Hello,

We fit out hair salons and need a hydraulic styling chair: a padded seat with a back and two arms, on a pump and a floor-standing base. We expect to take 2,000 a year.

Stylists have their hands full, so they must raise, lower and lock the chair by foot. We want at least 120 mm of lift, in no more than 15 strokes from bottom to top. With a 100 kg client, neither raising nor lowering should need more than 300 N from the foot. The seat must come down gently under a heavy client. It has to turn all the way round and lock at any angle and height, holding against a twist of 15 Nm.

Clients weigh up to 180 kg. With the chair right down, the middle of the cushion should be no more than 570 mm above the floor before anyone sits. Leave at least 450 mm clear between the arms. Stylists walk round the chair all day, so the base must stay within a 700 mm circle. Two people carry it up the stairs; please keep it under 30 kg.

Our service vans exchange seats and pumps, so two joints are fixed. The seat sits on a post of 26 mm with a 1:13 taper and must lift off. The pump stands in the base on a 48 mm taper, drawn down by one M10 screw.

The chair lives among cut hair, water, colour and disinfectant. It is wiped down after each client, so avoid gaps that a cloth can't reach.

Please let us have your proposal.

# The design

**Lifting a person on a 26 mm post**

180 kg is 1,770 N; I size for 2,000 N. The seat joint fixes the post at 26 mm, so the post can be the ram itself. Its area is 528 mm², and with about 150 N of seat and ram the oil stands at about 4 MPa. The honed sleeve round it is weakest at its O-ring grooves, where 1.4 mm of wall is left: 4 × 14.5 / 1.4 = 41 MPa.

The pump piston is a compromise between strokes and foot force. With a 25.5 mm stroke, a 14 mm piston lifts 7.4 mm a time and needs 17 strokes for 120 mm: too many. A 20 mm piston lifts 15 mm, but lowering would take a little over 300 N even before seal friction. I choose 17 mm, which lifts 10.9 mm a stroke.

Bending is harder on the ram than pressure. A 180 kg client perched 250 mm ahead of the column gives 440 Nm. That is about 290 MPa at the ram's weakest section, through the small flat for the seat's locking screw. Normalised C45 yields at 305 MPa, which leaves almost nothing, so the ram is tempered 42CrMo4 (750 MPa), ground and hard-chromed. It runs in a PTFE-lined bush at the top of the head and, by a bronze guide on its foot, in the sleeve. At full lift these are only 61 mm apart and take about 7.2 kN each.

A cone on the ram draws it clear of its lower seal at 140 mm and spills the oil, so pumping stops there. The guide would meet the head at 144 mm.

**Three jobs for one foot**

A separate release lever would need its own shaft and linkage, and the foot would have to find it. I use one pedal: tread to pump, tread through to lower, lift to lock.

The pedal turns a 20 mm shaft, and a U-shaped rocker on it pushes the plunger. The pumping stroke ends on eight disc springs, which the foot feels. Beyond them the piston leaves its land at 27 mm, and a pin pushes the delivery ball off its seat just before 28 mm. Oil returns through a 0.8 mm bleed hole in the barrel. The plunger bottoms at 29 mm.

For the lock, a pin in the ram would need grooves as long as the lift, and grooves would leak past the seals. Friction works at any height and angle. Two spring-steel leaves, 3 mm thick and tied by one screw, press phenolic shoes on the ram when the rocker's legs ride over domed buttons on their tips. I estimate 2.1 kN a shoe: 2 × 2,100 × 0.35 × 0.013 = 19 Nm dry. The locking screw between seat and ram should hold about 23 Nm, so the brake slips first.

**Standing within 700 mm**

Five legs with glides at 325 mm radius put the tipping line between two glides 263 mm from the star's axis. Four legs would need a radius of 372 mm for the same line, and over their glides that is 785 mm: too wide. Five at 290 mm would bring the line in to 235 mm, and a 180 kg client could then tip the chair from about 255 mm ahead of the ram, hardly farther out than the one perched above.

Solid cast legs of this outline would need more than twice the metal. I press each leg as two shells in S355, 4 mm above and 3 mm below, welded into a closed beam. The lower shell stops where the leg bends down. A client perched out over one leg puts up to about 1,200 N on its glide. Where the lower shell ends, the upper one alone then sees about 210 MPa. At 10,000 legs a year, press tools are justified; they ask for an even wall and shapes open toward the die. Shells, hub and toe plates are welded, ground flush and then chromed.

**Seat and back in one piece**

Separate seat and back cushions leave a slot that fills with hair, so the pad is one piece. Its frame is 20 × 2 mm square S355 tube, bent by CNC, with 1 mm steel pans under the foam. The perched client puts 2.3 kN on each end of the front cross rail over the seat plate. With 85 mm of lever that is about 270 MPa beside the posts, inside the 355 MPa yield. Flat parts are laser-cut, and the pans are then rolled, which needs no dies.

Polyurethane foam is poured round the frame in a shut mould. Four sewn panels of vinyl-coated cloth cover it, with three pleats at the bend. The arms are 24 × 1.5 mm chromed tube, with turned eyes welded on and screwed to posts of the frame. A 3 mm rubber disc, punched from sheet and glued in with silicone over each screw's head, fills the recess, where hair would collect.

**Pump parts and bought parts**

Head and block are iron castings, machined with straight drilled passages and plugs; the cast faces need draft and stock. Ram, plunger, barrel and valve seats are turned and ground. Pedal and rocker are bent 42CrMo4 rod, hardened. A stylist who stands on the pedal with 700 N puts about 870 MPa on the rocker, so that is tempered to yield above 1,000 MPa. Because bends scatter, one of each pair of holes in the shaft is a slot. The head cover is moulded ABS, plated; the glides are moulded polypropylene. Seals, bush, balls, disc springs, strainer, circlip, pins and screws are bought.

**Putting it together**

The star is welded, plated and given its glides. Valves and barrel go into the block, then sleeve, ram, return spring, plunger and reservoir tube. The head closes the stack with two M8 tie bolts, and oil goes in. Brake, shaft and rocker follow. The pump is bled, and the brake's nut is set with the rocker lifted into its locked position: up until the shoes just grip, then a turn and a quarter. With the rocker at rest, the same setting would overbend the leaves. After the cover, the pump is drawn into the hub from below and the pedal locked in its shaft. The finished seat is lowered on to the taper and its M6 screw tightened on the flat.

**What it meets**

- Lift: met, 140 mm against 120 mm.
- Strokes: met, 13 for the full 140 mm, where 15 are allowed.
- Foot force, raising: met. (2.13 MPa × 227 mm² + 86 N of spring) × 69/320 = 123 N; about 135 N for a foot that pushes straight down, before seal friction.
- Foot force, lowering: not shown. Held on its stop, the 320 mm pedal needs (510 + 90 + 470) × 69/320 = 231 N square to it. It then lies 26° below level, so a foot pushing straight down needs about 258 N, which leaves 42 N. DIN 2093 lets discs this thin push 25% harder, and that takes 31 N; friction in seals and discs must be measured against the last 11 N. If it is more, the stacks must be sorted by force. A 250 mm pedal would need nearly 330 N. The price is travel: the foot goes down 130 mm instead of 100 mm.
- Gentle lowering: to be tested. The bleed hole alone should give about 55 mm/s with 180 kg, and until the plunger bottoms on the barrel, oil that leaks through the 0.1 mm gap round it adds to that.
- Turning and locking: full turn met. 15 Nm is met dry, at 19 Nm; an oily ram may hold only 8 Nm: **missed**. Thicker leaves must press each shoe with 4 kN (2.1 × 15/8 = 3.9), and rocker and head cover must widen to clear them; the pedal then lifts harder and, at 36 Nm dry, the locking screw must be stronger. To be tested with an oily ram.
- 180 kg: legs, frame and pump hold by the sums above. A load on a small spot, such as a knee, may dent the seat pan, which then needs thicker sheet. To be proved on a first sample.
- Cushion height: met, 517 mm over the ram; the front crest is at 549 mm, still under 570 mm.
- Between the arms: met, 506 mm against 450 mm.
- Base: met, 691 mm over the glides.
- Mass: the estimate is about 27 kg of the 30 kg allowed; met, to be weighed.
- Joints: 26 mm at 1:13 met, and the seat lifts off once its M6 screw is backed out and a tap has freed the taper. The 48 mm taper and M10 screw are met, but its slope of 1:10 is my choice; try it in your existing bases.
- Cleaning: **missed** in three places. There is no slot between seat and back, and the recesses of the arms' screws are filled, but the pleats and the 4 to 5 mm gaps between the pad and the arms' ends need a brush, and hair can reach the brake through the head cover's slots under the pedal's shaft and its open underside beside them. Shields must close both and rubber rings the gaps, and the rings' shape has to be worked out between the pad's round side and the arm; a trial cover must show whether the bend can do without pleats.
- Water, colour and disinfectant: not shown. Cloth, seams, plating and the bare iron head under its cover must be tried with the products you use.

Three more weak spots. A 180 kg client whose weight is more than about 285 mm ahead of the ram, which stands 15 mm off the star's axis, can tip the chair between two legs; a tipping test must show if that is enough. The lower ram seal passes over the overflow cone under pressure, so a life test must prove it before release. And nothing holds the pedal at level, so one that is let fly can swing up against the brake buttons; a detent on its shaft must catch it.

The model that follows still lacks the stronger brake, with its wider rocker and head cover and its locking screw, the rings at the arms' ends, the head cover's shields and the pedal's detent. Before its release these must be worked out, and a cover without pleats tried.

design.py (build123d, millimetres) builds the pieces and their assembly, and ends with product, the parts list, where each made piece names the folder of its shop programs. Its other words: bodies: what moves as one, the first standing still; joins: how the copies of a body hold; joints: a tree, each at 0 in the pose drawn; holds_by: the pair that keeps a setting, or hand, or load; stops: copies that meet at the end of a range; followers: pushed along until they touch; springs: their two ends; order: each copy with the way it comes from, and how far; show: about six seconds of the product at work; along: threaded on before the wire is fixed; bends: pressed aside as the other moves; seat: steadied by a rider; limbs: a latch, tab or flap that bends as part of its piece; carries: the load of its use; yearly: how many are made in a year; spec: the ratings, loads, sizes and flows of such a product; tolerances: datums, sizes and fits that matter, by piece. Part 1 of 2:

FILE: design.py
"""Hydraulic salon styling chair: a padded shell with chrome arms, on a foot pump in a five-leg star."""
from functools import cache, partial
from math import acos, asin, atan2, cos, degrees, pi, radians, sin, sqrt, tan

from build123d import *


UP, DOWN = (Align.CENTER, Align.CENTER, Align.MIN), (Align.CENTER, Align.CENTER, Align.MAX)
SIDES, FAR = (1, -1), 1100
EDGE, DRAFT, SHUT_OFF = 0.5, 1, 3
GROOVE_W, GROOVE_H, WIDE_GROOVE_W, LEAD_IN = 2.7, 1.6, 3.4, 1  # glands for O-rings of 2 and 2.5 mm cord, and their lead-in
PUMP_TURN, STAR_TURN, LIFT = -6.5, -103.5, 40

# Star
LEGS, STAR_R = 5, 325
HUB_D, HUB_H, HUB_TOP, HUB_EDGE = 80, 42, 111, 2
NECK_D, NECK_H = 54, 5
FOOT_D, FOOT_TAPER, FOOT_L, FOOT_THREAD = 48, 10, 42, 24  # standard pump foot, a 48 mm taper with one M10 screw; its slope of 1:10 is this chair's own
BASE_WASHER_D, BASE_WASHER_T = 56, 6
LEG_T, BELLY_T = 4, 3  # past the belly's end the upper shell carries the load alone
LEG_Z, LEG_DROOP, LEG_BEND_R, LEG_BEND, ROOT_GAP = 92, 3, 95, 72, 0.2
LEG_ROWS = [(30, 18.5, 18), (237.5, 24, 17)]  # along the leg, half width, rise
BELLY_ROWS = [(30, 18.5, 18), (133.75, 21.25, 17), (237.5, 24, 10)]
BELLY_DRAIN_D, BELLY_DRAIN_AT = 6, 52  # lets the plating baths run out
TOE_T, TOE_R, TOE_BACK, TOE_FRONT, TOE_CORNER = 8, 25.5, 11, 14, 3  # tapped plate under each tip for the glide's stem
GLIDE_D, GLIDE_H, GLIDE_ROUND, GLIDE_WALL, GLIDE_BOSS_D, STUD_L = 41, 11, 4, 3, 21, 16

# Pump body; y runs from the tube's axis toward the pedal
# Hydraulic oil VG 46 stands 20 under the head with the ram down; the fill screw is shut with the ram half up, so the air over it needs no vent
TUBE_D, TUBE_WALL, TUBE_Z, TUBE_L = 80, 3, 117, 140
TUBE_SEAT_D, TUBE_SEAT_L, TUBE_LEAD, SPIGOT_D, TUBE_GROOVE_D, TUBE_GROOVE_AT = 75, 49, (1.6, 2.2), 74.9, 71.1, 5
RAM_Y, SHAFT_Y, SHAFT_Z = -15, -46, 284
PLUNGER_Y = 21
TIE_X, TIE_L, TIE_THREAD, TIE_SEAT, TIE_HOLE, TIE_RECESS_D = 28, 110, 17, 17, 8.4, 15  # the tie bolts take 25 Nm
# Block, with depths from its top face
BLOCK_H, FLANGE_T, FOOT_GAP = 48, 5, 1
WELL_DEPTH, SEAT_DEPTH, CHAMBER_D, CHAMBER_DEPTH = 48, 14, 21, 22
INLET_AT, INLET_DEPTH = (22, 13), 4
PASSAGE_D, PASSAGE_UNDER, PLUG_FACE_D, PLUG_FACES, PLUG_THREAD = 4.2, 5.5, 8, (36.5, 33), 6.5
# Valves: each seat's cone is ground and then coined with a ball; its bore takes an M5 tap, by which it is drawn out
VALVE_D, VALVE_H, VALVE_BORE, VALVE_CONE, VALVE_TIGHT, BALL_D = 12, 8, 4.2, 0.4, 0.03, 6
POCKET_D, POCKET_H = 7.5, 14
VALVE_SPRING_D, VALVE_WIRE, VALVE_SPRING_COILS, VALVE_SPRING_FREE = 5.5, 0.4, 8, 11.5
STRAINER_D, STRAINER_H = 12.08, 22
# Head, with heights from its underside
HEAD_SPIGOT_H, COLLAR_D, COLLAR_TOP, DECK_D, DECK_TOP = 14, 79, 19, 76, 26
TOWER_TOP, TOWER_HALF, TOWER_ROUND, TOWER_SLOPE_Y, NOSE_Y, NOSE_CHAMFER = 93, 19, 6, -30.5, 8, 7
TOWER_CAST = [(22, -62), (22, 2), (14, 11)]
HEAD_SOCKET_H, HEAD_BORE, GLAND_D, RAM_SEALS, PLUNGER_SEAL, PLUNGER_GROOVE_D = 32, 26.2, 30, (37, 49), 8, 15
BUSH_AT, BUSH_L, BUSH_TIGHT = 78, 12, 0.05
SPILL_AT, SPILL_H, SPILL_BAY_D, SPILL_BAY, DRAIN_D, DRAIN_L, DRAIN_R, DRAIN_TURN, DRAIN_LEAN = 40.5, 4, 22, 9, 3.5, 42.5, 24.5, 35, 6
FILL_AT = (-22, 18)
# Sleeve and ram: the ram runs in a lined bush at the top of the head and, by a bronze guide on its foot, in the honed sleeve
SLEEVE_D, SLEEVE_BORE, SLEEVE_END_D, SLEEVE_END_L, SLEEVE_GROOVES, SLEEVE_SLIP, SLEEVE_PLAY = 36, 29, 35, 50, (40, 132), 0.1, 0.6
FEED_D, FEED_L, FEED_HOLE_D, FEED_HOLE_AT = 33, 16, 3, 2.5  # oil runs down round the sleeve's foot and in under the guide
RAM_D, RAM_PLAY, RAM_L = 26, 0.08, 278
TAPER, TAPER_L = 13, 45  # standard seat joint: 26 mm, taper 1:13
GUIDE_BORE, GUIDE_L, GUIDE_PLAY, OILWAYS, OILWAY_D, OILWAY_R = 20, 10, 0.05, 3, 2, 12.5
RING_AT, RING_WIRE, RING_GROOVE_D, RING_GROOVE_W = 3, 2, 18, 2.1
RELIEF_D, RELIEF_TOP, RELIEF_SLOPE = 24, 23, 15  # beyond 140 of lift this polished cone draws the ram clear of its seal, and the oil spills
# Barrel and plunger, with depths from the top of the plunger's collar
BARREL_D, BARREL_TIGHT, BARREL_L, BARREL_LEAD, BLEED_D, BLEED_AT = 24, 0.05, 60, (1.5, 2), 0.8, 41.5
BARREL_RELIEF_L = 15  # the bore is wider where the barrel is pressed in
# The pumping stroke ends on a stack of disc springs. Trodden on through them, the piston leaves the barrel's land
# and its pin unseats the delivery ball; oil runs back by the waist and the bleed hole
PISTON_D, PISTON_PLAY, PISTON_AT, PISTON_L = 17, 0.04, 48, 7
ROD_D, ROD_PLAY, ROD_L, PIN_TIGHT = 12, 0.08, 55, 0.02
FLANGE_D, FLANGE_H, PILOT_PLAY, PILOT_END, WAIST_D, SNOUT_D, SNOUT_END, TIP_D, TIP_L, TIP_IN = 30, 3, 0.2, 19, 13, 10, 68, 3, 11, 9
SPRING_D, SPRING_WIRE, SPRING_COILS, SPRING_FREE = 30, 2.2, 12, 143
DISCS, DISC_D, DISC_BORE, DISC_T, DISC_H, DISC_PLAY, PUMP_STROKE = 8, 25, 12.2, 0.7, 1.6, 0.5, 25.5  # DIN 2093 C25
STRIKER_H, STRIKER_TOP, STRIKER_BORE = 8, 58, 12.1  # the hardened cap that the rocker bears on
# Pedal and linkage
SHAFT_D, SHAFT_PLAY, SHAFT_L = 20, 0.08, 128
PEDAL_D, ROCKER_D, BAR_PLAY = 12, 10, 0.1
PEDAL_HALF, PEDAL_TAIL, PEDAL_KINK, PEDAL_REACH, PEDAL_WIDE, PEDAL_R, PEDAL_TILT = 49.5, 13, 58, 320, 70, 30, -2
DIMPLE_D, DIMPLE_DEPTH, POINT_D, PEDAL_SCREW_L = 6, 2.5, 2, 10  # a cone-point screw sits in a dimple in each leg of the pedal
PEDAL_SLOT = 1.6  # one of the pedal's holes is this much longer, for the scatter of its bends; the screw draws that leg to the slot's inner end
TREAD_D, TREAD_FROM = 18, 242
ROCKER_HALF, ROCKER_TAIL, ROCKER_L, ROCKER_R, ROCKER_PIN_D = 24.5, 11, 69, 12, 3
ROCKER_SLOT = 1.2  # one of the rocker's holes is this much longer, for the scatter of its bends
# Brake: two leaf springs, tied by one screw, lie on two lining shoes. With the pedal lifted, the rocker's legs ride up the greased domes on the
# leaves' tips and just past their crests; each shoe then presses on the ram with 2 kN. The screw's nut takes up wear
BRAKE_H, BRAKE_PUSH, BRAKE_SCREW_AT, BRAKE_HOLE = 67.5, 0.5, -18, 5.5
LEAF_X, LEAF_T, LEAF_W, LEAF_TAIL, LEAF_CORNER, LEAF_PLAY, LEAF_FLOOR = 16, 3, 18, 25, 2, 0.3, 14.5
SHOE_D, SHOE_PLAY, SHOE_CROWN = 16, 0.15, 30
BUTTON_AT, BUTTON_D, BUTTON_R, BUTTON_STEM_D, BUTTON_TIGHT = 16, 10, 20, 5, 0.03
CAP_D, CAP_Z, CAP_WALL, CAP_ROUND, CAP_HOLE, CAP_SLOT = 83.5, 257.5, 2, 3, 27.5, 21
BOX_W, BOX_Y, BOX_SLOPE_Y, BOX_SLOPE = 67, -66, -34, 36
CAP_SCREW_AT, CAP_THREAD = (-8.5, 2.5), 8  # behind the ram

# Seat; x runs forward from the ram
SOCKET_D, SOCKET_SCREW_UP, SOCKET_SCREW_L = 44, 6, 16
# The seat is lowered on to the ram's taper by hand. The socket's screw bears on a sunk flat, which carries the swivel's torque and keeps the seat
# from lifting off; the flat's edges are stoned, since the seals pass over them at assembly
FLAT_AT, FLAT_W, FLAT_CORNER = 11.5, 8, 1  # its distance from the ram's axis, its width and the radius at its shoulders
PLATE_Z, PLATE_T, PLATE_L, PLATE_W, PLATE_R, PLATE_HOLES = 454, 8, 150, 170, 15, (120, 140)
LAND_MARGIN, LAND_H, LAND_SLOPE = 2, 45, 50  # flat under the foam for the plate
RAIL, RAIL_WALL, RAIL_CORNER, RAIL_Y, RAIL_R = 20, 2, 3, 165, 140
RAIL_PATH = [(310, 518), (180, 535), (-254, 460), (-252, 788), (-332, 945)]
# A steel pan lies on the rails under 40 to 50 of foam, and another behind them in the back; places are along the rail
CROSS_AT, PAN_T, SEAT_PAN, BACK_PAN, NOTCH_AT, NOTCH_W, NOTCH_IN = (15, 170), 1, (5, 545), (650, 975), 144, 32, 12
INSERT_D, INSERT_THREAD, INSERT_DRILL = 20, 23, 28
ARM_D, ARM_WALL, ARM_Y, ARM_REAR, ARM_RISE = 24, 1.5, 265, (-233, 771), 22
ARM_STRAIGHTS, ARM_BENDS = (123, 120), ((315, 55), (103, 80))  # from the rear eye; radius and angle
EYE_D, EYE_NECK_D, EYE_L, EYE_FLAT, EYE_FLAT_D, EYE_RECESS_D, EYE_FLOOR = 27, 21, 16, 9, 22, 17, 3
EYE_SPIGOT_D, EYE_SPIGOT_L = 20.6, 14
ARM_CAP_D, ARM_CAP_T, ARM_CAP_AT = 16.9, 3, 7.4  # a rubber disc that lies on the screw's head and fills the eye's recess
# Upholstery. Rows along the side seam: x, z, the way the pad faces, its thickness before and behind, its hollow before and behind
BACK_ROWS = [(-332, 959, 31, 23, 17, 21, 19), (-306, 915, 28, 39, 30, 24, 16), (-273, 850, 24, 40, 38, 24, 14),
             (-244, 775, 14, 39, 45, 22, 12), (-234, 700, 3, 35, 45, 18, 8), (-231, 640, 3, 33, 47, 14, 5)]
PLEAT_ROWS = [(-226, 587, 20, 29, 46, 9, 2), (-207, 547, 42, 41, 45, 8, 0), (-178, 524, 56, 45, 47, 8, 0), (-138, 514, 68, 44, 49, 8, 0)]
SEAT_ROWS = [(-70, 516, 95, 42, 44, 7, 0), (10, 526, 99, 38, 44, 7, 0), (90, 540, 100, 38, 45, 7, 0),
             (165, 551, 94, 40, 44, 7, 0), (245, 549, 82, 34, 41, 5, 0), (313, 529, 68, 23, 28, -3, 0)]
PAD_HALF, PAD_RIDGE, PAD_SQUARE, PAD_STEPS, PLEAT_RISE, TOP_CROWN, TOP_DIP, NOSE_CROWN = 250, 4, 8, 8, 4, 84, 68, 20
SKIN, SEAM_R, SEAM_DEPTH, SEAM_BACK = 1, 2, 1.5, 3

# Worked out
BLOCK_Z = TUBE_Z + BLOCK_H
HEAD_Z = TUBE_Z + TUBE_L - HEAD_SPIGOT_H
SHAFT_H = SHAFT_Z - HEAD_Z
CAP_H = HEAD_Z + TOWER_TOP + CAP_WALL - CAP_Z
SLEEVE_Z = BLOCK_Z - WELL_DEPTH
SLEEVE_L = HEAD_Z + HEAD_SOCKET_H - SLEEVE_PLAY - SLEEVE_Z
GUIDE_AT = RING_AT + RING_WIRE / 2
STROKE = HEAD_Z + HEAD_SOCKET_H - SLEEVE_Z - GUIDE_AT - GUIDE_L
RELIEF_END = RELIEF_TOP - (RAM_D - RAM_PLAY - RELIEF_D) / 2 / tan(radians(RELIEF_SLOPE))
RAM_Z = SLEEVE_Z + LIFT
SOCKET_Z = RAM_Z + RAM_L - TAPER_L
SOCKET_L = PLATE_Z - SOCKET_Z
FLAT_Z = RAM_L - TAPER_L + SOCKET_SCREW_UP
LAND_Z = PLATE_Z + PLATE_T
SPRING_L = HEAD_Z - FLANGE_H - BLOCK_Z
PUMP_TRAVEL = HEAD_Z - FLANGE_H - BLOCK_Z + SEAT_DEPTH - BARREL_L
DISC_SEAT = STRIKER_TOP - STRIKER_H - PUMP_STROKE - DISCS * DISC_H
VALVES = [((0, PLUNGER_Y), CHAMBER_DEPTH + VALVE_H), (INLET_AT, INLET_DEPTH + VALVE_H)]  # delivery, suction: place, depth of the seat's underside
BALL_UNDER = BALL_D / sqrt(2) - VALVE_BORE / 2 - VALVE_CONE
VALVE_SPRING_L = POCKET_H - BALL_UNDER - sqrt(BALL_D ** 2 - (VALVE_SPRING_D - 2 * VALVE_WIRE) ** 2) / 2
BALL_LIFT = PUMP_TRAVEL - (HEAD_Z - SNOUT_END - TIP_L) + (BLOCK_Z - VALVES[0][1] - BALL_UNDER + BALL_D / 2)
ROCKER_REST, ROCKER_PUMP, ROCKER_DOWN = (degrees(asin((STRIKER_TOP + ROCKER_D / 2 - SHAFT_H - t) / ROCKER_L)) for t in (0, PUMP_STROKE, PUMP_TRAVEL))
ROCKER_LOCK = degrees(acos((NOSE_Y - SHAFT_Y + ROCKER_D / 2) / ROCKER_L))
ROCKER_SET = ROCKER_REST - PEDAL_TILT
BUTTON_H = ROCKER_HALF - ROCKER_D / 2 + BRAKE_PUSH - LEAF_X - LEAF_T
LEAF_TURN = degrees(BRAKE_PUSH / (BUTTON_AT - 1))
ARM_INSERT_L = ARM_Y - EYE_FLAT - RAIL_Y + RAIL / 2
CROSS_L = 2 * RAIL_Y - RAIL
SEAT_SLOPE = degrees(atan2(RAIL_PATH[1][1] - RAIL_PATH[2][1], RAIL_PATH[1][0] - RAIL_PATH[2][0]))
BEARERS = [Pos(x, 0, RAIL_PATH[1][1] + (x - RAIL_PATH[1][0]) * tan(radians(SEAT_SLOPE))) for x in (PLATE_HOLES[0] / 2, -PLATE_HOLES[0] / 2)]  # the cross rails over the plate
PLATE_INSERT_L, REAR_INSERT_L = (bearer.position.Z - RAIL / 2 / cos(radians(SEAT_SLOPE)) - LAND_Z for bearer in BEARERS)
EYE_NECK = sqrt(EYE_D ** 2 - EYE_NECK_D ** 2) / 2


def rims(part, *radii):
    """The round edges of these radii."""
    return part.edges().filter_by(GeomType.CIRCLE).filter_by(lambda e: any(abs(e.radius - r) < 1e-4 for r in radii))


def tube(outside, bore, length):
    with BuildPart() as p:
        Cylinder(outside / 2, length, align=UP)
        Hole(bore / 2)
    return p.part


# Star

def make_hub():
    with BuildPart() as p:
        Cylinder(HUB_D / 2, HUB_H, align=DOWN)
        chamfer(p.edges().sort_by(Axis.Z)[0], HUB_EDGE)
        Cylinder(NECK_D / 2, HUB_H + NECK_H, align=DOWN)
        Cone((FOOT_D - (HUB_H + NECK_H) / FOOT_TAPER) / 2, FOOT_D / 2, HUB_H + NECK_H, align=DOWN, mode=Mode.SUBTRACT)
        chamfer(p.edges().group_by(Axis.Z)[-1], EDGE)
    return p.part


LEG_PLACE = Pos(0, 0, LEG_Z) * Rot(0, LEG_DROOP, 0)
BELLY_PLACE = LEG_PLACE * Pos(0, 0, -ROOT_GAP) * Rot(180, 0, 0)


def leg_form(rows, inset=0, bend=0):
    """The solid under a leg's arched skin: straight through the rows, then bent down."""
    with BuildPart() as p:
        for x, half, rise in rows:
            r = (half ** 2 + rise ** 2) / (2 * rise)
            with BuildSketch(Plane.YZ.offset(x)) as arch:
                with Locations((0, rise - r)):
                    Circle(r - inset)
                split(bisect_by=Plane.XZ, keep=Keep.BOTTOM)
        loft()
        if bend:
            revolve(arch.sketch, Axis((x, 0, -LEG_BEND_R), (0, 1, 0)), bend)
    return p.part


def make_leg():
    with BuildPart() as p:
        with Locations(LEG_PLACE):
            add(leg_form(LEG_ROWS, bend=LEG_BEND))
            add(leg_form(LEG_ROWS, LEG_T, bend=LEG_BEND), mode=Mode.SUBTRACT)
        Cylinder(HUB_D / 2, 2 * HUB_TOP, align=UP, mode=Mode.SUBTRACT)
        split(bisect_by=Plane.XY.offset(GLIDE_H + TOE_T))
    return p.part


def make_leg_belly():
    with BuildPart() as p:
        with Locations(BELLY_PLACE):
            add(leg_form(BELLY_ROWS))
            add(leg_form(BELLY_ROWS, BELLY_T), mode=Mode.SUBTRACT)
        with Locations(BELLY_PLACE * Pos(BELLY_DRAIN_AT, 0)):
            Hole(BELLY_DRAIN_D / 2)
        Cylinder(HUB_D / 2, 2 * HUB_TOP, align=UP, mode=Mode.SUBTRACT)
    return p.part


def make_toe_plate():
    with BuildPart() as p:
        with BuildSketch() as s:
            with Locations((TOE_FRONT - TOE_R, 0)):
                Circle(TOE_R)
            with Locations((-TOE_BACK, 0)):
                Rectangle(2 * TOE_R, 3 * TOE_R, align=(Align.MIN, Align.CENTER), mode=Mode.INTERSECT)
            fillet(s.vertices(), TOE_CORNER)
        extrude(amount=TOE_T)
        Hole(4)  # M8
    return p.part


def make_glide():
    with BuildPart() as p:
        Cone(GLIDE_D / 2, GLIDE_D / 2 - GLIDE_H * tan(radians(2 * DRAFT)), GLIDE_H, align=UP)
        fillet(p.edges().sort_by(Axis.Z)[-1], GLIDE_ROUND)
        fillet(p.edges().sort_by(Axis.Z)[0], GLIDE_WALL - 1)
        with BuildSketch():  # cored from below
            Circle(GLIDE_D / 2 - GLIDE_WALL)
            Circle(GLIDE_BOSS_D / 2, mode=Mode.SUBTRACT)
        extrude(amount=GLIDE_H - GLIDE_WALL, taper=2 * DRAFT, mode=Mode.SUBTRACT)
        fillet(p.edges().filter_by_position(Axis.Z, GLIDE_H - GLIDE_WALL, GLIDE_H - GLIDE_WALL), 1.5)
        add(STUD_IN_GLIDE * hex_bolt(8, STUD_L), mode=Mode.SUBTRACT)
    return p.part


STUD_IN_GLIDE = Pos(0, 0, GLIDE_H - GLIDE_WALL) * Rot(180, 0, 0)


def make_base_washer():
    return tube(BASE_WASHER_D, 11, BASE_WASHER_T)


# Pump

def ring_groove(z, root, outside, width):
    """Cuts a groove round the z axis of the piece that is being built."""
    add(Pos(0, 0, z - width / 2) * tube(outside, root, width), mode=Mode.SUBTRACT)


# Each cross passage starts at a spot face on the spigot and is plugged there: its mouth, and its length
PASSAGES = [(Plane((0, PLUG_FACES[0], -VALVES[0][1] - PASSAGE_UNDER), z_dir=(0, 1, 0)), PLUG_FACES[0] - RAM_Y - SLEEVE_END_D / 4),
            (Plane((PLUG_FACES[1], INLET_AT[1], -VALVES[1][1] - PASSAGE_UNDER), z_dir=(1, 0, 0)), PLUG_FACES[1])]


def make_block():
    with BuildPart() as p:
        Cylinder(SPIGOT_D / 2, BLOCK_H, align=DOWN)
        chamfer(p.edges().sort_by(Axis.Z)[-1], 2 * EDGE)
        with Locations((0, 0, -BLOCK_H)):
            Cylinder(TUBE_D / 2, FLANGE_T, align=DOWN)
        with Locations((0, 0, -BLOCK_H - FLANGE_T)):
            Cone((FOOT_D - (FOOT_L - FOOT_GAP) / FOOT_TAPER) / 2, (FOOT_D + FOOT_GAP / FOOT_TAPER) / 2, FOOT_L, align=DOWN)
        chamfer(p.edges().sort_by(Axis.Z)[0], 2 * EDGE)
        ring_groove(TUBE_GROOVE_AT - BLOCK_H, TUBE_GROOVE_D, TUBE_D, WIDE_GROOVE_W)
        with Locations((0, RAM_Y)):
            Hole(SLEEVE_END_D / 2, WELL_DEPTH)
        chamfer(rims(p, SLEEVE_END_D / 2).sort_by(Axis.Z)[-1], LEAD_IN)
        with Locations((0, PLUNGER_Y)):
            CounterBoreHole(CHAMBER_D / 2, BARREL_D / 2, SEAT_DEPTH, CHAMBER_DEPTH)
        for at, depth in VALVES:
            with Locations(at):
                CounterBoreHole(POCKET_D / 2, VALVE_D / 2, depth, depth + POCKET_H)
        with GridLocations(2 * TIE_X, 0, 2, 1):
            CounterBoreHole(3.4, 4, TIE_THREAD, TIE_THREAD + 3)  # M8
        for mouth, length in PASSAGES:
            with Locations(mouth):
                Cylinder(PLUG_FACE_D / 2, PLUG_FACE_D, align=UP, mode=Mode.SUBTRACT)
                CounterBoreHole(PASSAGE_D / 2, 2.5, PLUG_THREAD, length)  # M5
        with Locations(Plane.XY.offset(-BLOCK_H - FLANGE_T - FOOT_L).reverse()):
            CounterBoreHole(4.25, 5, FOOT_THREAD, FOOT_THREAD + 4)  # M10
    return p.part


def make_reservoir():
    with BuildPart() as p:
        add(tube(TUBE_D, TUBE_D - 2 * TUBE_WALL, TUBE_L))
        with Locations(Plane.XY.reverse(), Plane.XY.offset(TUBE_L)):
            Cylinder(TUBE_SEAT_D / 2, TUBE_SEAT_L, align=DOWN, mode=Mode.SUBTRACT)
            Cone(TUBE_SEAT_D / 2, (TUBE_SEAT_D + TUBE_LEAD[0]) / 2, TUBE_LEAD[1], align=DOWN, mode=Mode.SUBTRACT)
    return p.part


def sloped(y, z):
    """The plane that falls from this edge toward the shaft's end of the head."""
    return Plane(Pos(0, y, z) * Rot(BOX_SLOPE, 0, 0))


def both_halves(half):
    return [*half, *[(-x, y) for x, y in half[::-1]]]

def tower(extra=0):
    """The head's tower as cast."""
    with BuildPart() as p:
        with BuildSketch(Plane.XY.offset(COLLAR_TOP)) as s:
            Polygon(*both_halves(TOWER_CAST), align=None)
            fillet(s.vertices(), TOWER_ROUND)
        extrude(amount=TOWER_TOP - COLLAR_TOP + extra, taper=DRAFT)
        split(bisect_by=sloped(TOWER_SLOPE_Y, TOWER_TOP), keep=Keep.BOTTOM)
        with BuildSketch(Plane.XY.offset(COLLAR_TOP)):
            Circle(DECK_D / 2)
        extrude(amount=DECK_TOP - COLLAR_TOP, taper=2 * DRAFT)
    return p.part


CHEEKS = both_halves([(TOWER_HALF, TOWER_CAST[0][1] - 2), (TOWER_HALF, NOSE_Y - NOSE_CHAMFER), (TOWER_HALF - NOSE_CHAMFER, NOSE_Y)])
TO_DRAIN = Pos(0, RAM_Y) * Rot(0, 0, DRAIN_TURN)
DRAIN = Plane(TO_DRAIN * Pos(0, DRAIN_R) * Rot(180 + DRAIN_LEAN, 0, 0))

def make_head():
    with BuildPart() as p:
        Cylinder(SPIGOT_D / 2, HEAD_SPIGOT_H, align=UP)
        chamfer(p.edges().sort_by(Axis.Z)[0], 2 * EDGE)
        ring_groove(HEAD_SPIGOT_H - TUBE_GROOVE_AT, TUBE_GROOVE_D, TUBE_D, WIDE_GROOVE_W)
        with Locations((0, 0, HEAD_SPIGOT_H)):
            Cylinder(COLLAR_D / 2, COLLAR_TOP - HEAD_SPIGOT_H, align=UP)
        add(tower())
        with BuildSketch(Plane.XY.offset(DECK_TOP)):  # milled cheeks and nose, inside the rocker
            Circle(TUBE_D)
            Polygon(*CHEEKS, align=None, mode=Mode.SUBTRACT)
        extrude(amount=TOWER_TOP, mode=Mode.SUBTRACT)
        with Locations(*[(s * TOWER_HALF, 0, BRAKE_H) for s in SIDES]):  # grooves for the brake's leaves
            Box(2 * (TOWER_HALF - LEAF_FLOOR), 2 * TUBE_D, LEAF_W + LEAF_PLAY, mode=Mode.SUBTRACT)
        with Locations((0, RAM_Y, TOWER_TOP)):
            CounterBoreHole(HEAD_BORE / 2, GLAND_D / 2, TOWER_TOP - BUSH_AT)
        with Locations((0, RAM_Y)):
            Cylinder(SLEEVE_END_D / 2, HEAD_SOCKET_H, align=UP, mode=Mode.SUBTRACT)
        chamfer(rims(p, SLEEVE_END_D / 2).sort_by(Axis.Z)[0], LEAD_IN)
        with Locations(*[(0, RAM_Y, z) for z in RAM_SEALS]):
            Cylinder(GLAND_D / 2, WIDE_GROOVE_W, mode=Mode.SUBTRACT)
        with Locations(TO_DRAIN * Pos(0, 0, SPILL_AT)):  # overflow groove, and its bay to the drain
            Cylinder(GLAND_D / 2, SPILL_H, align=UP, mode=Mode.SUBTRACT)
            with Locations((0, SPILL_BAY)):
                Cylinder(SPILL_BAY_D / 2, SPILL_H, align=UP, mode=Mode.SUBTRACT)
        with Locations(DRAIN):
            Cylinder(DRAIN_D / 2, 2 * DRAIN_L, mode=Mode.SUBTRACT)
        with Locations(DRAIN.offset(-DRAIN_L)):  # the drill's point
            Cone(0, DRAIN_D / 2, 0.3 * DRAIN_D, align=DOWN, mode=Mode.SUBTRACT)
        with Locations((0, PLUNGER_Y, DECK_TOP)):
            CounterBoreHole(ROD_D / 2, (DISC_D + DISC_PLAY) / 2, DECK_TOP - DISC_SEAT)
        with Locations((0, PLUNGER_Y, PLUNGER_SEAL)):
            Cylinder(PLUNGER_GROOVE_D / 2, GROOVE_W, mode=Mode.SUBTRACT)
        with Locations(*[(s * TIE_X, 0, DECK_TOP) for s in SIDES]):
            CounterBoreHole(TIE_HOLE / 2, TIE_RECESS_D / 2, DECK_TOP - TIE_SEAT)
        with Locations((*FILL_AT, DECK_TOP)):
            CounterBoreHole(4, TIE_RECESS_D / 2, DECK_TOP - TIE_SEAT)  # M8
        with Locations((*CAP_SCREW_AT, TOWER_TOP)):
            CounterBoreHole(1.65, 2, CAP_THREAD, CAP_THREAD + 2)  # M4
        for y, h, d in ((SHAFT_Y, SHAFT_H, SHAFT_D), (RAM_Y, BRAKE_H, SHOE_D), (RAM_Y + BRAKE_SCREW_AT, BRAKE_H, BRAKE_HOLE)):
            with Locations(Plane.YZ * Pos(y, h)):
                Hole(d / 2)
    return p.part


def make_sleeve():
    d = SLEEVE_END_D - SLEEVE_SLIP
    with BuildPart() as p:
        add(tube(FEED_D, SLEEVE_BORE, FEED_L))
        add(Pos(0, 0, FEED_L) * tube(d, SLEEVE_BORE, SLEEVE_L - FEED_L))
        chamfer(rims(p, d / 2), EDGE)
        add(Pos(0, 0, SLEEVE_END_L) * tube(SLEEVE_D, SLEEVE_BORE, SLEEVE_L - 2 * SLEEVE_END_L))
        for z in SLEEVE_GROOVES:
            ring_groove(z, SLEEVE_END_D - 2 * GROOVE_H, SLEEVE_D, GROOVE_W)
        with Locations(Plane.YZ * Pos(0, FEED_HOLE_AT)):
            Hole(FEED_HOLE_D / 2)
    return p.part


# The ram's outline from its foot: diameter, height
RAM_FOOT = [(GUIDE_BORE - GUIDE_PLAY - 2 * EDGE, 0), (GUIDE_BORE - GUIDE_PLAY, EDGE), (GUIDE_BORE - GUIDE_PLAY, GUIDE_AT + GUIDE_L),
            (RELIEF_D, GUIDE_AT + GUIDE_L), (RELIEF_D, RELIEF_END), (RAM_D - RAM_PLAY, RELIEF_TOP)]


def make_ram():
    top = [(RAM_D - RAM_PLAY, RAM_L - TAPER_L + RAM_PLAY * TAPER), (RAM_D - TAPER_L / TAPER, RAM_L)]
    with BuildPart() as p:
        with BuildSketch(Plane.XZ):
            Polygon((0, 0), *[(d / 2, z) for d, z in RAM_FOOT + top], (0, RAM_L), align=None)
        revolve(axis=Axis.Z)
        chamfer(p.edges().sort_by(Axis.Z)[-1], 2 * EDGE)
        ring_groove(RING_AT, RING_GROOVE_D, RAM_D, RING_GROOVE_W)
        with BuildSketch(Plane.XZ), Locations((-FLAT_AT, FLAT_Z)):
            RectangleRounded(RAM_D, FLAT_W, FLAT_CORNER, align=(Align.MAX, Align.CENTER))
        extrude(amount=RAM_D, both=True, mode=Mode.SUBTRACT)
    return p.part


def make_ram_guide():
    with BuildPart() as p:
        add(tube(SLEEVE_BORE - GUIDE_PLAY, GUIDE_BORE, GUIDE_L))
        chamfer(rims(p, (SLEEVE_BORE - GUIDE_PLAY) / 2), EDGE)
        with PolarLocations(OILWAY_R, OILWAYS):
            Hole(OILWAY_D / 2)
    return p.part


def make_barrel():
    wide = PISTON_D + BARREL_LEAD[0]
    with BuildPart() as p:
        add(tube(BARREL_D + BARREL_TIGHT, PISTON_D, BARREL_L))
        chamfer(rims(p, (BARREL_D + BARREL_TIGHT) / 2), EDGE)
        Cylinder(wide / 2, BARREL_RELIEF_L, align=UP, mode=Mode.SUBTRACT)
        with Locations(Plane.XY.offset(BARREL_RELIEF_L), Plane.XY.offset(BARREL_L).reverse()):  # lead-ins for the piston
            Cone(wide / 2, PISTON_D / 2, BARREL_LEAD[1], align=UP, mode=Mode.SUBTRACT)
        with Locations(Plane.YZ * Pos(0, BLEED_AT)):  # the bleed hole sets the speed of lowering
            Cylinder(BLEED_D / 2, BARREL_D, align=UP, mode=Mode.SUBTRACT)
    return p.part


def make_plunger():
    with BuildPart() as p:
        Cylinder((ROD_D - ROD_PLAY) / 2, ROD_L, align=UP)
        for d, end in ((FLANGE_D, FLANGE_H), (PISTON_D - PILOT_PLAY, PILOT_END), (WAIST_D, PISTON_AT), (SNOUT_D, SNOUT_END)):
            Cylinder(d / 2, end, align=DOWN)
        with Locations((0, 0, -PISTON_AT)):
            Cylinder((PISTON_D - PISTON_PLAY) / 2, PISTON_L, align=DOWN)
        chamfer([p.edges().sort_by(Axis.Z)[k] for k in (0, -1)], EDGE)
        with Locations(Plane.XY.offset(-SNOUT_END).reverse()):
            Hole((TIP_D - PIN_TIGHT) / 2, TIP_IN)
    return p.part


def make_striker():
    with BuildPart() as p:
        Cylinder(DISC_D / 2, STRIKER_H, align=DOWN)
        chamfer(p.edges().sort_by(Axis.Z)[-1], EDGE)
        with Locations((0, 0, ROD_L - STRIKER_TOP)):
            Cylinder(STRIKER_BORE / 2, STRIKER_H, align=DOWN, mode=Mode.SUBTRACT)
    return p.part


def make_valve_seat():
    with BuildPart() as p:
        add(tube(VALVE_D + VALVE_TIGHT, VALVE_BORE, VALVE_H))
        chamfer(p.edges().filter_by(GeomType.CIRCLE), VALVE_CONE)
    return p.part


def make_return_spring():
    return tube(SPRING_D, SPRING_D - 2 * SPRING_WIRE, SPRING_L)


def make_valve_spring():
    return tube(VALVE_SPRING_D, VALVE_SPRING_D - 2 * VALVE_WIRE, VALVE_SPRING_L)


# The bars that pass through the shaft: half their spread, their turn about it, their diameter, and the slot on the +x side
BARS = [(PEDAL_HALF, -ROCKER_SET, PEDAL_D, PEDAL_SLOT), (ROCKER_HALF, 0, ROCKER_D, ROCKER_SLOT)]


def make_shaft():
    with BuildPart() as p:
        Cylinder((SHAFT_D - SHAFT_PLAY) / 2, SHAFT_L, rotation=(0, 90, 0))
        chamfer(p.edges().filter_by(GeomType.CIRCLE), 2 * EDGE)
        for x, angle, d, slot in BARS:
            with BuildSketch(Plane(Rot(90 + angle, 0, 0))):
                with Locations((-x, 0)):
                    Circle((d + BAR_PLAY) / 2)
                with Locations((x, 0)):
                    SlotCenterToCenter(slot, d + BAR_PLAY)
            extrude(amount=SHAFT_D, both=True, mode=Mode.SUBTRACT)
        for s in SIDES:
            with Locations(Pos(s * PEDAL_HALF, 0) * Rot(0, 90 * s, 0)):
                Cylinder(4, SHAFT_D, align=UP, mode=Mode.SUBTRACT)  # M8
            with Locations((s * ROCKER_HALF, 0)):
                Hole((ROCKER_PIN_D - PIN_TIGHT) / 2)
    return p.part


def loop(half, radius):
    """The centre line of a loop, from the corners of its right half."""
    return FilletPolyline(*both_halves(half), radius=radius).wire()


PEDAL_LINE = loop([(PEDAL_HALF, -PEDAL_TAIL), (PEDAL_HALF, PEDAL_KINK), (PEDAL_WIDE, PEDAL_REACH)], PEDAL_R)
TREAD_LINE = loop([(PEDAL_HALF + (PEDAL_WIDE - PEDAL_HALF) * (TREAD_FROM - PEDAL_KINK) / (PEDAL_REACH - PEDAL_KINK), TREAD_FROM), (PEDAL_WIDE, PEDAL_REACH)], PEDAL_R)
ROCKER_LINE = loop([(ROCKER_HALF, -ROCKER_TAIL), (ROCKER_HALF, ROCKER_L)], ROCKER_R)


def bent(line, d, bore=0):
    """A rod with chamfered ends, or a tube, along a line."""
    with BuildPart() as p:
        with BuildSketch(Plane(line @ 0, z_dir=line % 0)):
            Circle(d / 2)
            if bore:
                Circle(bore / 2, mode=Mode.SUBTRACT)
        sweep(path=line)
        if not bore:
            chamfer(p.faces().filter_by(GeomType.PLANE).edges(), 2 * EDGE)
    return p.part


DIMPLES = [Rot(0, 90 * s, 0) * Pos(0, 0, PEDAL_HALF + PEDAL_D / 2) for s in SIDES]


def make_pedal():
    with BuildPart() as p:
        add(bent(PEDAL_LINE, PEDAL_D))
        with Locations(*DIMPLES):
            CounterSinkHole(POINT_D / 2, DIMPLE_D / 2, DIMPLE_DEPTH, 90)
    return p.part


def make_tread():
    return bent(TREAD_LINE, TREAD_D, PEDAL_D)


def make_rocker():
    with BuildPart() as p:
        add(bent(ROCKER_LINE, ROCKER_D))
        with GridLocations(2 * ROCKER_HALF, 0, 2, 1):
            Hole((ROCKER_PIN_D + BAR_PLAY) / 2)
    return p.part


def make_brake_leaf():
    with BuildPart() as p:
        with BuildSketch() as s:
            with BuildLine():
                side = Polyline(*[(x, w / 2) for x, w in ((BUTTON_AT, BUTTON_D), (0, LEAF_W), (-LEAF_TAIL, LEAF_W), (-LEAF_TAIL, 0))])
                mirror(side, Plane.XZ)
                CenterArc((BUTTON_AT, 0), BUTTON_D / 2, -90, 180)
            make_face()
            fillet([v for v in s.vertices().group_by(Axis.X)[0] if abs(v.Y) > 1], LEAF_CORNER)
        extrude(amount=LEAF_T)
        for x, d in ((BRAKE_SCREW_AT, BRAKE_HOLE), (BUTTON_AT, BUTTON_STEM_D)):
            with Locations((x, 0)):
                Hole(d / 2)
    return p.part


def make_brake_shoe():
    with BuildPart() as p:
        Cone((SHOE_D - SHOE_PLAY) / 2 - SHOE_D / 2 * tan(radians(DRAFT)), (SHOE_D - SHOE_PLAY) / 2, SHOE_D / 2, align=DOWN)
        for r, z, mode in ((SHOE_CROWN, -SHOE_CROWN, Mode.INTERSECT), ((RAM_D - RAM_PLAY) / 2, -LEAF_X, Mode.SUBTRACT)):  # crowned back, saddle
            with Locations((0, 0, z)):
                Cylinder(r, 2 * SHOE_D, rotation=(90, 0, 0), mode=mode)
    return p.part


def make_brake_button():
    with BuildPart() as p:
        with Locations((0, 0, BUTTON_H - BUTTON_R)):
            Sphere(BUTTON_R)
        Cylinder(BUTTON_D / 2, BUTTON_R, align=UP, mode=Mode.INTERSECT)
        Cylinder((BUTTON_STEM_D + BUTTON_TIGHT) / 2, LEAF_T, align=DOWN)
    return p.part


def cap_form(inset=0):
    """The solid under the head cover's skin."""
    with BuildPart() as p:
        with BuildSketch():
            Rectangle(BOX_W - 2 * inset, -BOX_Y - inset, align=(Align.CENTER, Align.MAX))
        extrude(amount=CAP_H - inset, taper=DRAFT)
        Cone(CAP_D / 2 - inset, CAP_D / 2 - inset - (CAP_H - inset) * tan(radians(DRAFT)), CAP_H - inset, align=UP)
        split(bisect_by=sloped(BOX_SLOPE_Y, CAP_H).offset(-inset), keep=Keep.BOTTOM)
        fillet([e for e in p.edges() if e.center().Z > 1 and not (e.center().Y > -1 and e.geom_type == GeomType.LINE)], CAP_ROUND - inset)
    return p.part


def cap_openings():
    with BuildPart() as p:
        with BuildSketch(Plane.YZ):  # slots that slip over the shaft
            with Locations((SHAFT_Y, SHAFT_Z - CAP_Z)):
                Circle(CAP_SLOT / 2)
                Trapezoid(CAP_SLOT + 2 * (SHAFT_Z - CAP_Z) * tan(radians(SHUT_OFF)), SHAFT_Z - CAP_Z, 90 - SHUT_OFF, align=(Align.CENTER, Align.MAX))
        extrude(amount=BOX_W, both=True)
        for at, d in (((0, RAM_Y), CAP_HOLE), (CAP_SCREW_AT, 4.5)):
            with Locations((*at, CAP_H)):
                Cylinder(d / 2, 4 * CAP_WALL)
    return p.part


def make_head_cover():
    with BuildPart() as p:
        add(cap_form())
        add([cap_form(CAP_WALL), cap_openings()], mode=Mode.SUBTRACT)
    return p.part


# Seat

SOCKET_SCREW = Pos(0, 0, SOCKET_SCREW_UP) * Rot(0, -90, 0)


def make_socket():
    with BuildPart() as p:
        Cylinder(SOCKET_D / 2, SOCKET_L, align=UP)
        chamfer(p.edges().sort_by(Axis.Z)[0], 2 * EDGE)
        Cone(RAM_D / 2, (RAM_D - SOCKET_L / TAPER) / 2, SOCKET_L, align=UP, mode=Mode.SUBTRACT)
        with Locations(SOCKET_SCREW):
            Cylinder(3, SOCKET_D, align=UP, mode=Mode.SUBTRACT)  # M6
    return p.part


def make_seat_plate():
    with BuildPart() as p:
        with BuildSketch():
            RectangleRounded(PLATE_L, PLATE_W, PLATE_R)
            with GridLocations(*PLATE_HOLES, 2, 2):
                Circle(5, mode=Mode.SUBTRACT)
        extrude(amount=PLATE_T)
    return p.part


RAIL_LINE = FilletPolyline(*[(x, 0, z) for x, z in RAIL_PATH], radius=RAIL_R).wire()


def rail_section(hollow):
    """The tube, or the square that it takes in the foam."""
    with BuildSketch() as s:
        Rectangle(RAIL, RAIL)
        if hollow:
            fillet(s.vertices(), RAIL_CORNER)
            RectangleRounded(RAIL - 2 * RAIL_WALL, RAIL - 2 * RAIL_WALL, RAIL_CORNER - RAIL_WALL, mode=Mode.SUBTRACT)
    return s.sketch


def make_side_rail(hollow=True):
    with BuildPart() as p:
        with BuildSketch(Plane(RAIL_LINE @ 0, x_dir=(0, 1, 0), z_dir=RAIL_LINE % 0)):
            add(rail_section(hollow))
        sweep(path=RAIL_LINE)
    return p.part


def make_cross_rail(hollow=True):
    with BuildPart() as p:
        extrude(rail_section(hollow), CROSS_L / 2, both=True)
    return p.part


def pan_line(span, side):
    """The middle of a sheet that lies on the rails' upper or lower side."""
    line = RAIL_LINE.trim(*[d / RAIL_LINE.length for d in span])
    out = lambda edge, t: edge @ t + (edge % t).rotate(Axis.Y, 90) * side * (RAIL + PAN_T) / 2
    return Wire([Edge.make_line(out(e, 0), out(e, 1)) if e.geom_type == GeomType.LINE else Edge.make_three_point_arc(out(e, 0), out(e, 0.5), out(e, 1))
                 for e in line.order_edges()])


SEAT_PAN_LINE, BACK_PAN_LINE = pan_line(SEAT_PAN, 1), pan_line(BACK_PAN, -1)


def pan(line):
    with BuildPart() as p:
        with BuildSketch(Plane(line @ 0, x_dir=(0, 1, 0), z_dir=line % 0)):
            Rectangle(2 * RAIL_Y, PAN_T)
        sweep(path=line)
    return p.part


def make_seat_pan():
    with BuildPart() as p:
        add(pan(SEAT_PAN_LINE))
        with Locations(*[side * on_line(SEAT_PAN_LINE, NOTCH_AT) for side in RAIL_PLACES]):  # notches round the arms' front posts
            Box(NOTCH_W, RAIL, 2 * NOTCH_IN, mode=Mode.SUBTRACT)
    return p.part


def make_back_pan():
    return pan(BACK_PAN_LINE)


def insert(length, slope=0, tapped=True):
    """A post of the frame, its far end cut to the slope of its rail."""
    with BuildPart() as p:
        Cylinder(INSERT_D / 2, length + INSERT_D, align=DOWN)
        split(bisect_by=Plane(Pos(0, 0, -length) * Rot(0, slope, 0)))
        if tapped:
            CounterBoreHole(3.4, 4, INSERT_THREAD, INSERT_DRILL)  # M8
    return p.part


def make_arm_insert():
    return insert(ARM_INSERT_L)


def make_plate_insert():
    return insert(PLATE_INSERT_L, SEAT_SLOPE)


def make_rear_insert():
    return insert(REAR_INSERT_L, SEAT_SLOPE)


def arm_line():
    with BuildLine() as line:
        end = PolarLine((EYE_L, 0), ARM_STRAIGHTS[0] - EYE_L, 0)
        for radius, angle in ARM_BENDS:
            end = JernArc(end @ 1, end % 1, radius, -angle)
        PolarLine(end @ 1, ARM_STRAIGHTS[1] - EYE_L, direction=end % 1)
    return line.wire()


ARM_LINE = arm_line()
ARM_PLANE = Pos(ARM_REAR[0], 0, ARM_REAR[1]) * Rot(90, 0, ARM_RISE)


def make_arm():
    return bent(ARM_LINE, ARM_D, ARM_D - 2 * ARM_WALL)

def make_arm_eye():
    with BuildPart() as p:
        with BuildSketch():
            with BuildLine():
                RadiusArc((-EYE_D / 2, 0), (EYE_NECK, EYE_NECK_D / 2), EYE_D / 2)
                Polyline((EYE_NECK, EYE_NECK_D / 2), (EYE_L, ARM_D / 2), (EYE_L, EYE_SPIGOT_D / 2), (EYE_L + EYE_SPIGOT_L, EYE_SPIGOT_D / 2),
                         (EYE_L + EYE_SPIGOT_L, 0), (-EYE_D / 2, 0))
            make_face()
        revolve(axis=Axis.X)
        chamfer(p.edges().sort_by(Axis.X)[-1], 2 * EDGE)
        with Locations((0, 0, EYE_D / 2)):
            CounterBoreHole(4.5, EYE_RECESS_D / 2, EYE_D / 2 - EYE_FLOOR)
        with Locations((0, 0, -EYE_FLAT)):
            Cylinder(EYE_FLAT_D / 2, EYE_D, align=DOWN, mode=Mode.SUBTRACT)
    return p.part


def make_arm_cap():
    with BuildPart() as p:
        Cylinder(ARM_CAP_D / 2, ARM_CAP_T, align=UP)
    return p.part


def on_line(line, distance):
    """A place between the side rails: x along them, z across."""
    u = distance / line.length
    return Plane(line @ u, x_dir=line % u, z_dir=(0, 1, 0)).location


RAIL_PLACES = [Pos(0, s * RAIL_Y, 0) for s in SIDES]
CROSS_PLACES = [bearer * Rot(0, -SEAT_SLOPE, 0) * Rot(90, 0, 0) for bearer in BEARERS] + [on_line(RAIL_LINE, d) for d in CROSS_AT]
EYE_PLACES = [Pos(0, -s * ARM_Y, 0) * ARM_PLANE * Plane(at - way * EYE_L, x_dir=way, z_dir=(0, 0, s)).location
              for s in SIDES for at, way in ((ARM_LINE @ 0, ARM_LINE % 0), (ARM_LINE @ 1, -(ARM_LINE % 1)))]
ARM_INSERT_PLACES = [eye * Pos(0, 0, -EYE_FLAT) for eye in EYE_PLACES]
PLATE_SCREWS = [Pos(bearer.position.X, s * PLATE_HOLES[1] / 2, LAND_Z) * Rot(180, 0, 0) for bearer in BEARERS for s in SIDES]


def frame_form():
    """The room that the welded frame takes in the foam, its open ends taped over for the pour."""
    arm_post = insert(ARM_INSERT_L, tapped=False) + Pos(0, 0, -ARM_INSERT_L) * Cylinder(INSERT_D / 2 + RAIL_WALL, RAIL, align=UP)  # with its welds
    kinds = [(RAIL_PLACES, make_side_rail(False)), (CROSS_PLACES, make_cross_rail(False)), (ARM_INSERT_PLACES, arm_post),
             (PLATE_SCREWS[:2], insert(PLATE_INSERT_L, SEAT_SLOPE, False)), (PLATE_SCREWS[2:], insert(REAR_INSERT_L, SEAT_SLOPE, False))]
    return make_seat_pan() + [make_back_pan(), *[place * piece for places, piece in kinds for place in places]]


def fullness(across):
    return sqrt(1 - sin(radians(across)) ** PAD_SQUARE)


def pad_spot(across, skin, row, side):
    """A point on the pad's front or rear; across runs from -90 at one side seam to 90 at the other."""
    x, z, angle, front, rear, dip, bulge = row
    y, middle = (PAD_HALF + skin) * sin(radians(across)), cos(radians(across)) ** 2
    thick = front - dip * middle ** 2 if side > 0 else rear + bulge * middle ** 2
    crown = {BACK_ROWS[0]: TOP_CROWN - TOP_DIP * middle, SEAT_ROWS[-1]: -NOSE_CROWN}.get(row, 0) * middle
    return Vector(x, y, z) + Vector(side * (PAD_RIDGE + (thick - PAD_RIDGE + skin) * fullness(across)), 0, crown).rotate(Axis.Y, -angle)


ACROSS_PAD = [90 * k / PAD_STEPS for k in range(-PAD_STEPS, PAD_STEPS + 1)]


def pad_section(across, skin):
    """The pad's outline from the side."""
    spot = partial(pad_spot, across, skin)

    def through(rows, side):
        return Edge.make_spline([spot(row, side) for row in rows], parameters=list(range(len(rows))))

    def end(a, b):
        reach = (a @ 1 - b @ 0).length * 2 / 3
        return Edge.make_bezier(a @ 1, a @ 1 + (a % 1) * reach, b @ 0 - (b % 0) * reach, b @ 0)

    def pleat(a, b):
        out = (b - a).normalized().rotate(Axis.Y, -90) * (1 + (PLEAT_RISE - 1) * fullness(across))
        return Edge.make_bezier(a, (a + b) / 2 + 2 * out, b)

    back, seat = through(BACK_ROWS + PLEAT_ROWS[:1], 1), through(PLEAT_ROWS[-1:] + SEAT_ROWS, 1)
    rear = through((BACK_ROWS + PLEAT_ROWS + SEAT_ROWS)[::-1], -1)
    pleats = [pleat(spot(a, 1), spot(b, 1)) for a, b in zip(PLEAT_ROWS, PLEAT_ROWS[1:])]
    return Wire([back, *pleats, seat, end(seat, rear), rear, end(rear, back)])


# Sewn lines: the side seams, and the ends of the pleats, which run down the sides to meet them
STITCHES = [[Vector(x, s * (PAD_HALF + SKIN + SEAM_R - SEAM_DEPTH), z) for x, z, *_ in BACK_ROWS + PLEAT_ROWS[:2]] for s in SIDES]
STITCHES += [[pad_spot(s * across, SKIN + SEAM_R - SEAM_DEPTH, row, 1) for across in range(45, 90, 7)] for row in PLEAT_ROWS for s in SIDES]


@cache
def pad(skin=0):
    """The upholstered shell as a solid, grown by skin."""
    grow = skin / cos(radians(LAND_SLOPE)) - LAND_MARGIN
    with BuildPart() as p:
        add(Solid.make_loft([pad_section(across, skin) for across in ACROSS_PAD]))
        with BuildSketch(Plane.XY.offset(LAND_Z)):
            RectangleRounded(PLATE_L + 2 * grow, PLATE_W + 2 * grow, PLATE_R + grow)
        extrude(amount=LAND_H, taper=-LAND_SLOPE)
        for points in STITCHES:
            seam = Edge.make_spline(points, parameters=list(range(len(points))))
            seam = seam.trim(skin / seam.length, 1 - skin / seam.length)
            with BuildSketch(Plane(seam @ 0, z_dir=seam % 0)):
                Circle(SEAM_R + SKIN - skin)
            sweep(path=seam, mode=Mode.SUBTRACT)
    return p.part


@cache
def make_foam():
    frame = frame_form()
    with BuildPart() as p:
        add(pad())
        add(frame, mode=Mode.SUBTRACT)
    return p.part


def cuffs(d, y):
    """Round posts through the cover at the arms, out to y."""
    return [place * Pos(0, 0, y - ARM_Y) * Cylinder(d / 2, 2 * INSERT_D, align=DOWN, mode=Mode.PRIVATE) for place in EYE_PLACES]


SEAM = [Vector(x, z) - Vector(SEAM_BACK, 0).rotate(Axis.Z, angle) for x, z, angle, *_ in BACK_ROWS + PLEAT_ROWS]


@cache
def behind_seam():
    """All that lies behind the side seam."""
    with BuildPart() as p:
        with BuildSketch(Plane.XZ):
            with BuildLine():
                seam = Spline(*SEAM)
                Polyline(seam @ 1, seam @ 1 + (100, -100), seam @ 1 + (-300, -100), seam @ 0 + (-100, 100), seam @ 0)
            make_face()
        extrude(amount=ARM_Y + EYE_D, both=True)
    return p.part


@cache
def skin():
    with BuildPart() as p:
        add([pad(SKIN), *cuffs(INSERT_D + 2 * SKIN, PAD_HALF + SKIN)])
        add([pad(), *cuffs(INSERT_D, ARM_Y)], mode=Mode.SUBTRACT)
    return p.part


def panel(xs, zs, seam=None):
    """The skin within these bounds, and on one side of the seam."""
    with BuildPart() as p:
        with Locations((sum(xs) / 2, 0, sum(zs) / 2)):
            Box(xs[1] - xs[0], 2 * ARM_Y, zs[1] - zs[0])
        if seam:
            add(behind_seam(), mode=seam)
        add(skin(), mode=Mode.INTERSECT)
    return p.part


def make_cover():
    return panel((SEAM[0].X, FAR), (SEAM[-1].Y, FAR), Mode.SUBTRACT)


def make_rear_cover():
    return panel((SEAM[0].X, SEAM[-1].X), (0, FAR), Mode.INTERSECT)


def make_top_cover():
    return panel((-FAR, SEAM[0].X), (0, FAR))


def make_bottom_cover():
    return panel((SEAM[-1].X, FAR), (0, SEAM[-1].Y))


# Bought parts

def screw(d, length, head, socket=0, top=0):
    with BuildPart() as p:
        Cylinder(d / 2, length, align=DOWN)
        chamfer(p.edges().sort_by(Axis.Z)[0], 0.6)
        if head:
            add(head)
        if socket:
            with BuildSketch(Plane.XY.offset(top)):
                RegularPolygon(socket / 2, 6, major_radius=False)
            extrude(amount=-0.65 * socket, mode=Mode.SUBTRACT)
    return p.part


def hexagon(flats, height, bore=0):
    with BuildPart() as p:
        with BuildSketch():
            RegularPolygon(flats / 2, 6, major_radius=False)
        extrude(amount=height)
        if bore:
            Hole(bore / 2)
    return p.part


def hex_bolt(d, length):
    return screw(d, length, hexagon(*{5: (8, 3.5), 8: (13, 5.3), 10: (16, 6.4)}[d]))


def button_screw(d, length):
    across, height, key = {4: 7.6, 8: 14}[d], 0.55 * d, {4: 2.5, 8: 5}[d]
    with BuildPart() as head:
        with BuildSketch(Plane.XZ):
            with BuildLine():
                Polyline((0.2 * across, height), (0, height), (0, 0), (across / 2, 0), (across / 2, 0.15 * height))
                RadiusArc((0.2 * across, height), (across / 2, 0.15 * height), across / 2)
            make_face()
        revolve(axis=Axis.Z)
    return screw(d, length, head.part, key, height)


def cap_screw(length):
    return screw(8, length, Cylinder(6.5, 8, align=UP), 6, 8)


def set_screw(d, length):
    return screw(d, length, None, d / 2)


def cone_screw():
    with BuildPart() as p:
        add(set_screw(8, PEDAL_SCREW_L))
        Cone(POINT_D / 2, POINT_D / 2 + PEDAL_SCREW_L, PEDAL_SCREW_L, align=DOWN, mode=Mode.INTERSECT)
    return p.part


def disc_springs():
    """The stack, its discs turned against each other."""
    half = [(DISC_D / 2 - EDGE, -DISC_H / 2), (DISC_D / 2, -DISC_H / 2), (DISC_D / 2, DISC_T - DISC_H / 2)]
    section = half + [((DISC_D + DISC_BORE) / 2 - r, -z) for r, z in half]
    with BuildPart() as p:
        with BuildSketch(Plane.XZ):
            for k in range(DISCS):
                Polygon(*[(r, (k + 0.5) * DISC_H + (-1) ** k * z) for r, z in section[::(-1) ** k]], align=None)
        revolve(axis=Axis.Z)
    return p.part


def lock_nut():
    return hexagon(8, 4.7, 5) + tube(7, 5, 6.2)


def o_ring(bore, cord):
    return Torus((bore + cord) / 2, cord / 2)


def strainer():
    with BuildPart() as p:
        Cylinder(STRAINER_D / 2, STRAINER_H, align=UP)
        Cylinder(VALVE_D / 2 - 0.8, STRAINER_H - 1, align=UP, mode=Mode.SUBTRACT)
        with Locations((0, 0, STRAINER_H / 2 + 2)), PolarLocations(VALVE_D / 2, 8):
            Box(3, 2, STRAINER_H - 10, mode=Mode.SUBTRACT)
    return p.part


PUMP = Rot(0, 0, PUMP_TURN) * Pos(0, -RAM_Y)
SHAFT = PUMP * Pos(0, SHAFT_Y, SHAFT_Z) * Rot(PEDAL_TILT, 0, 0)
ROCKER = SHAFT * Rot(ROCKER_SET, 0, 0)
BLOCK, HEAD = PUMP * Pos(0, 0, BLOCK_Z), PUMP * Pos(0, 0, HEAD_Z)
PLUNGER = HEAD * Pos(0, PLUNGER_Y)
SPOKES = [PUMP * Rot(0, 0, STAR_TURN - PUMP_TURN + 360 * k / LEGS) for k in range(LEGS)]
SEATS = [BLOCK * Pos(*at, -depth) for at, depth in VALVES]
LEAVES = [HEAD * Plane((s * LEAF_X, RAM_Y, BRAKE_H), x_dir=(0, 1, 0), z_dir=(s, 0, 0)).location for s in SIDES]
SEALED = [HEAD * Pos(*at, TIE_SEAT) for at in ((TIE_X, 0), (-TIE_X, 0), FILL_AT)]
WASHER_Z = HUB_TOP - HUB_H - NECK_H - BASE_WASHER_T

if __name__ == "__main__":
    leg, belly, toe, glide, stud = make_leg(), make_leg_belly(), make_toe_plate(), make_glide(), hex_bolt(8, STUD_L)
    assembly = Compound(children=[
        PUMP * Pos(0, 0, HUB_TOP) * make_hub(),  # Hub-1
        *[place * leg for place in SPOKES],  # Leg
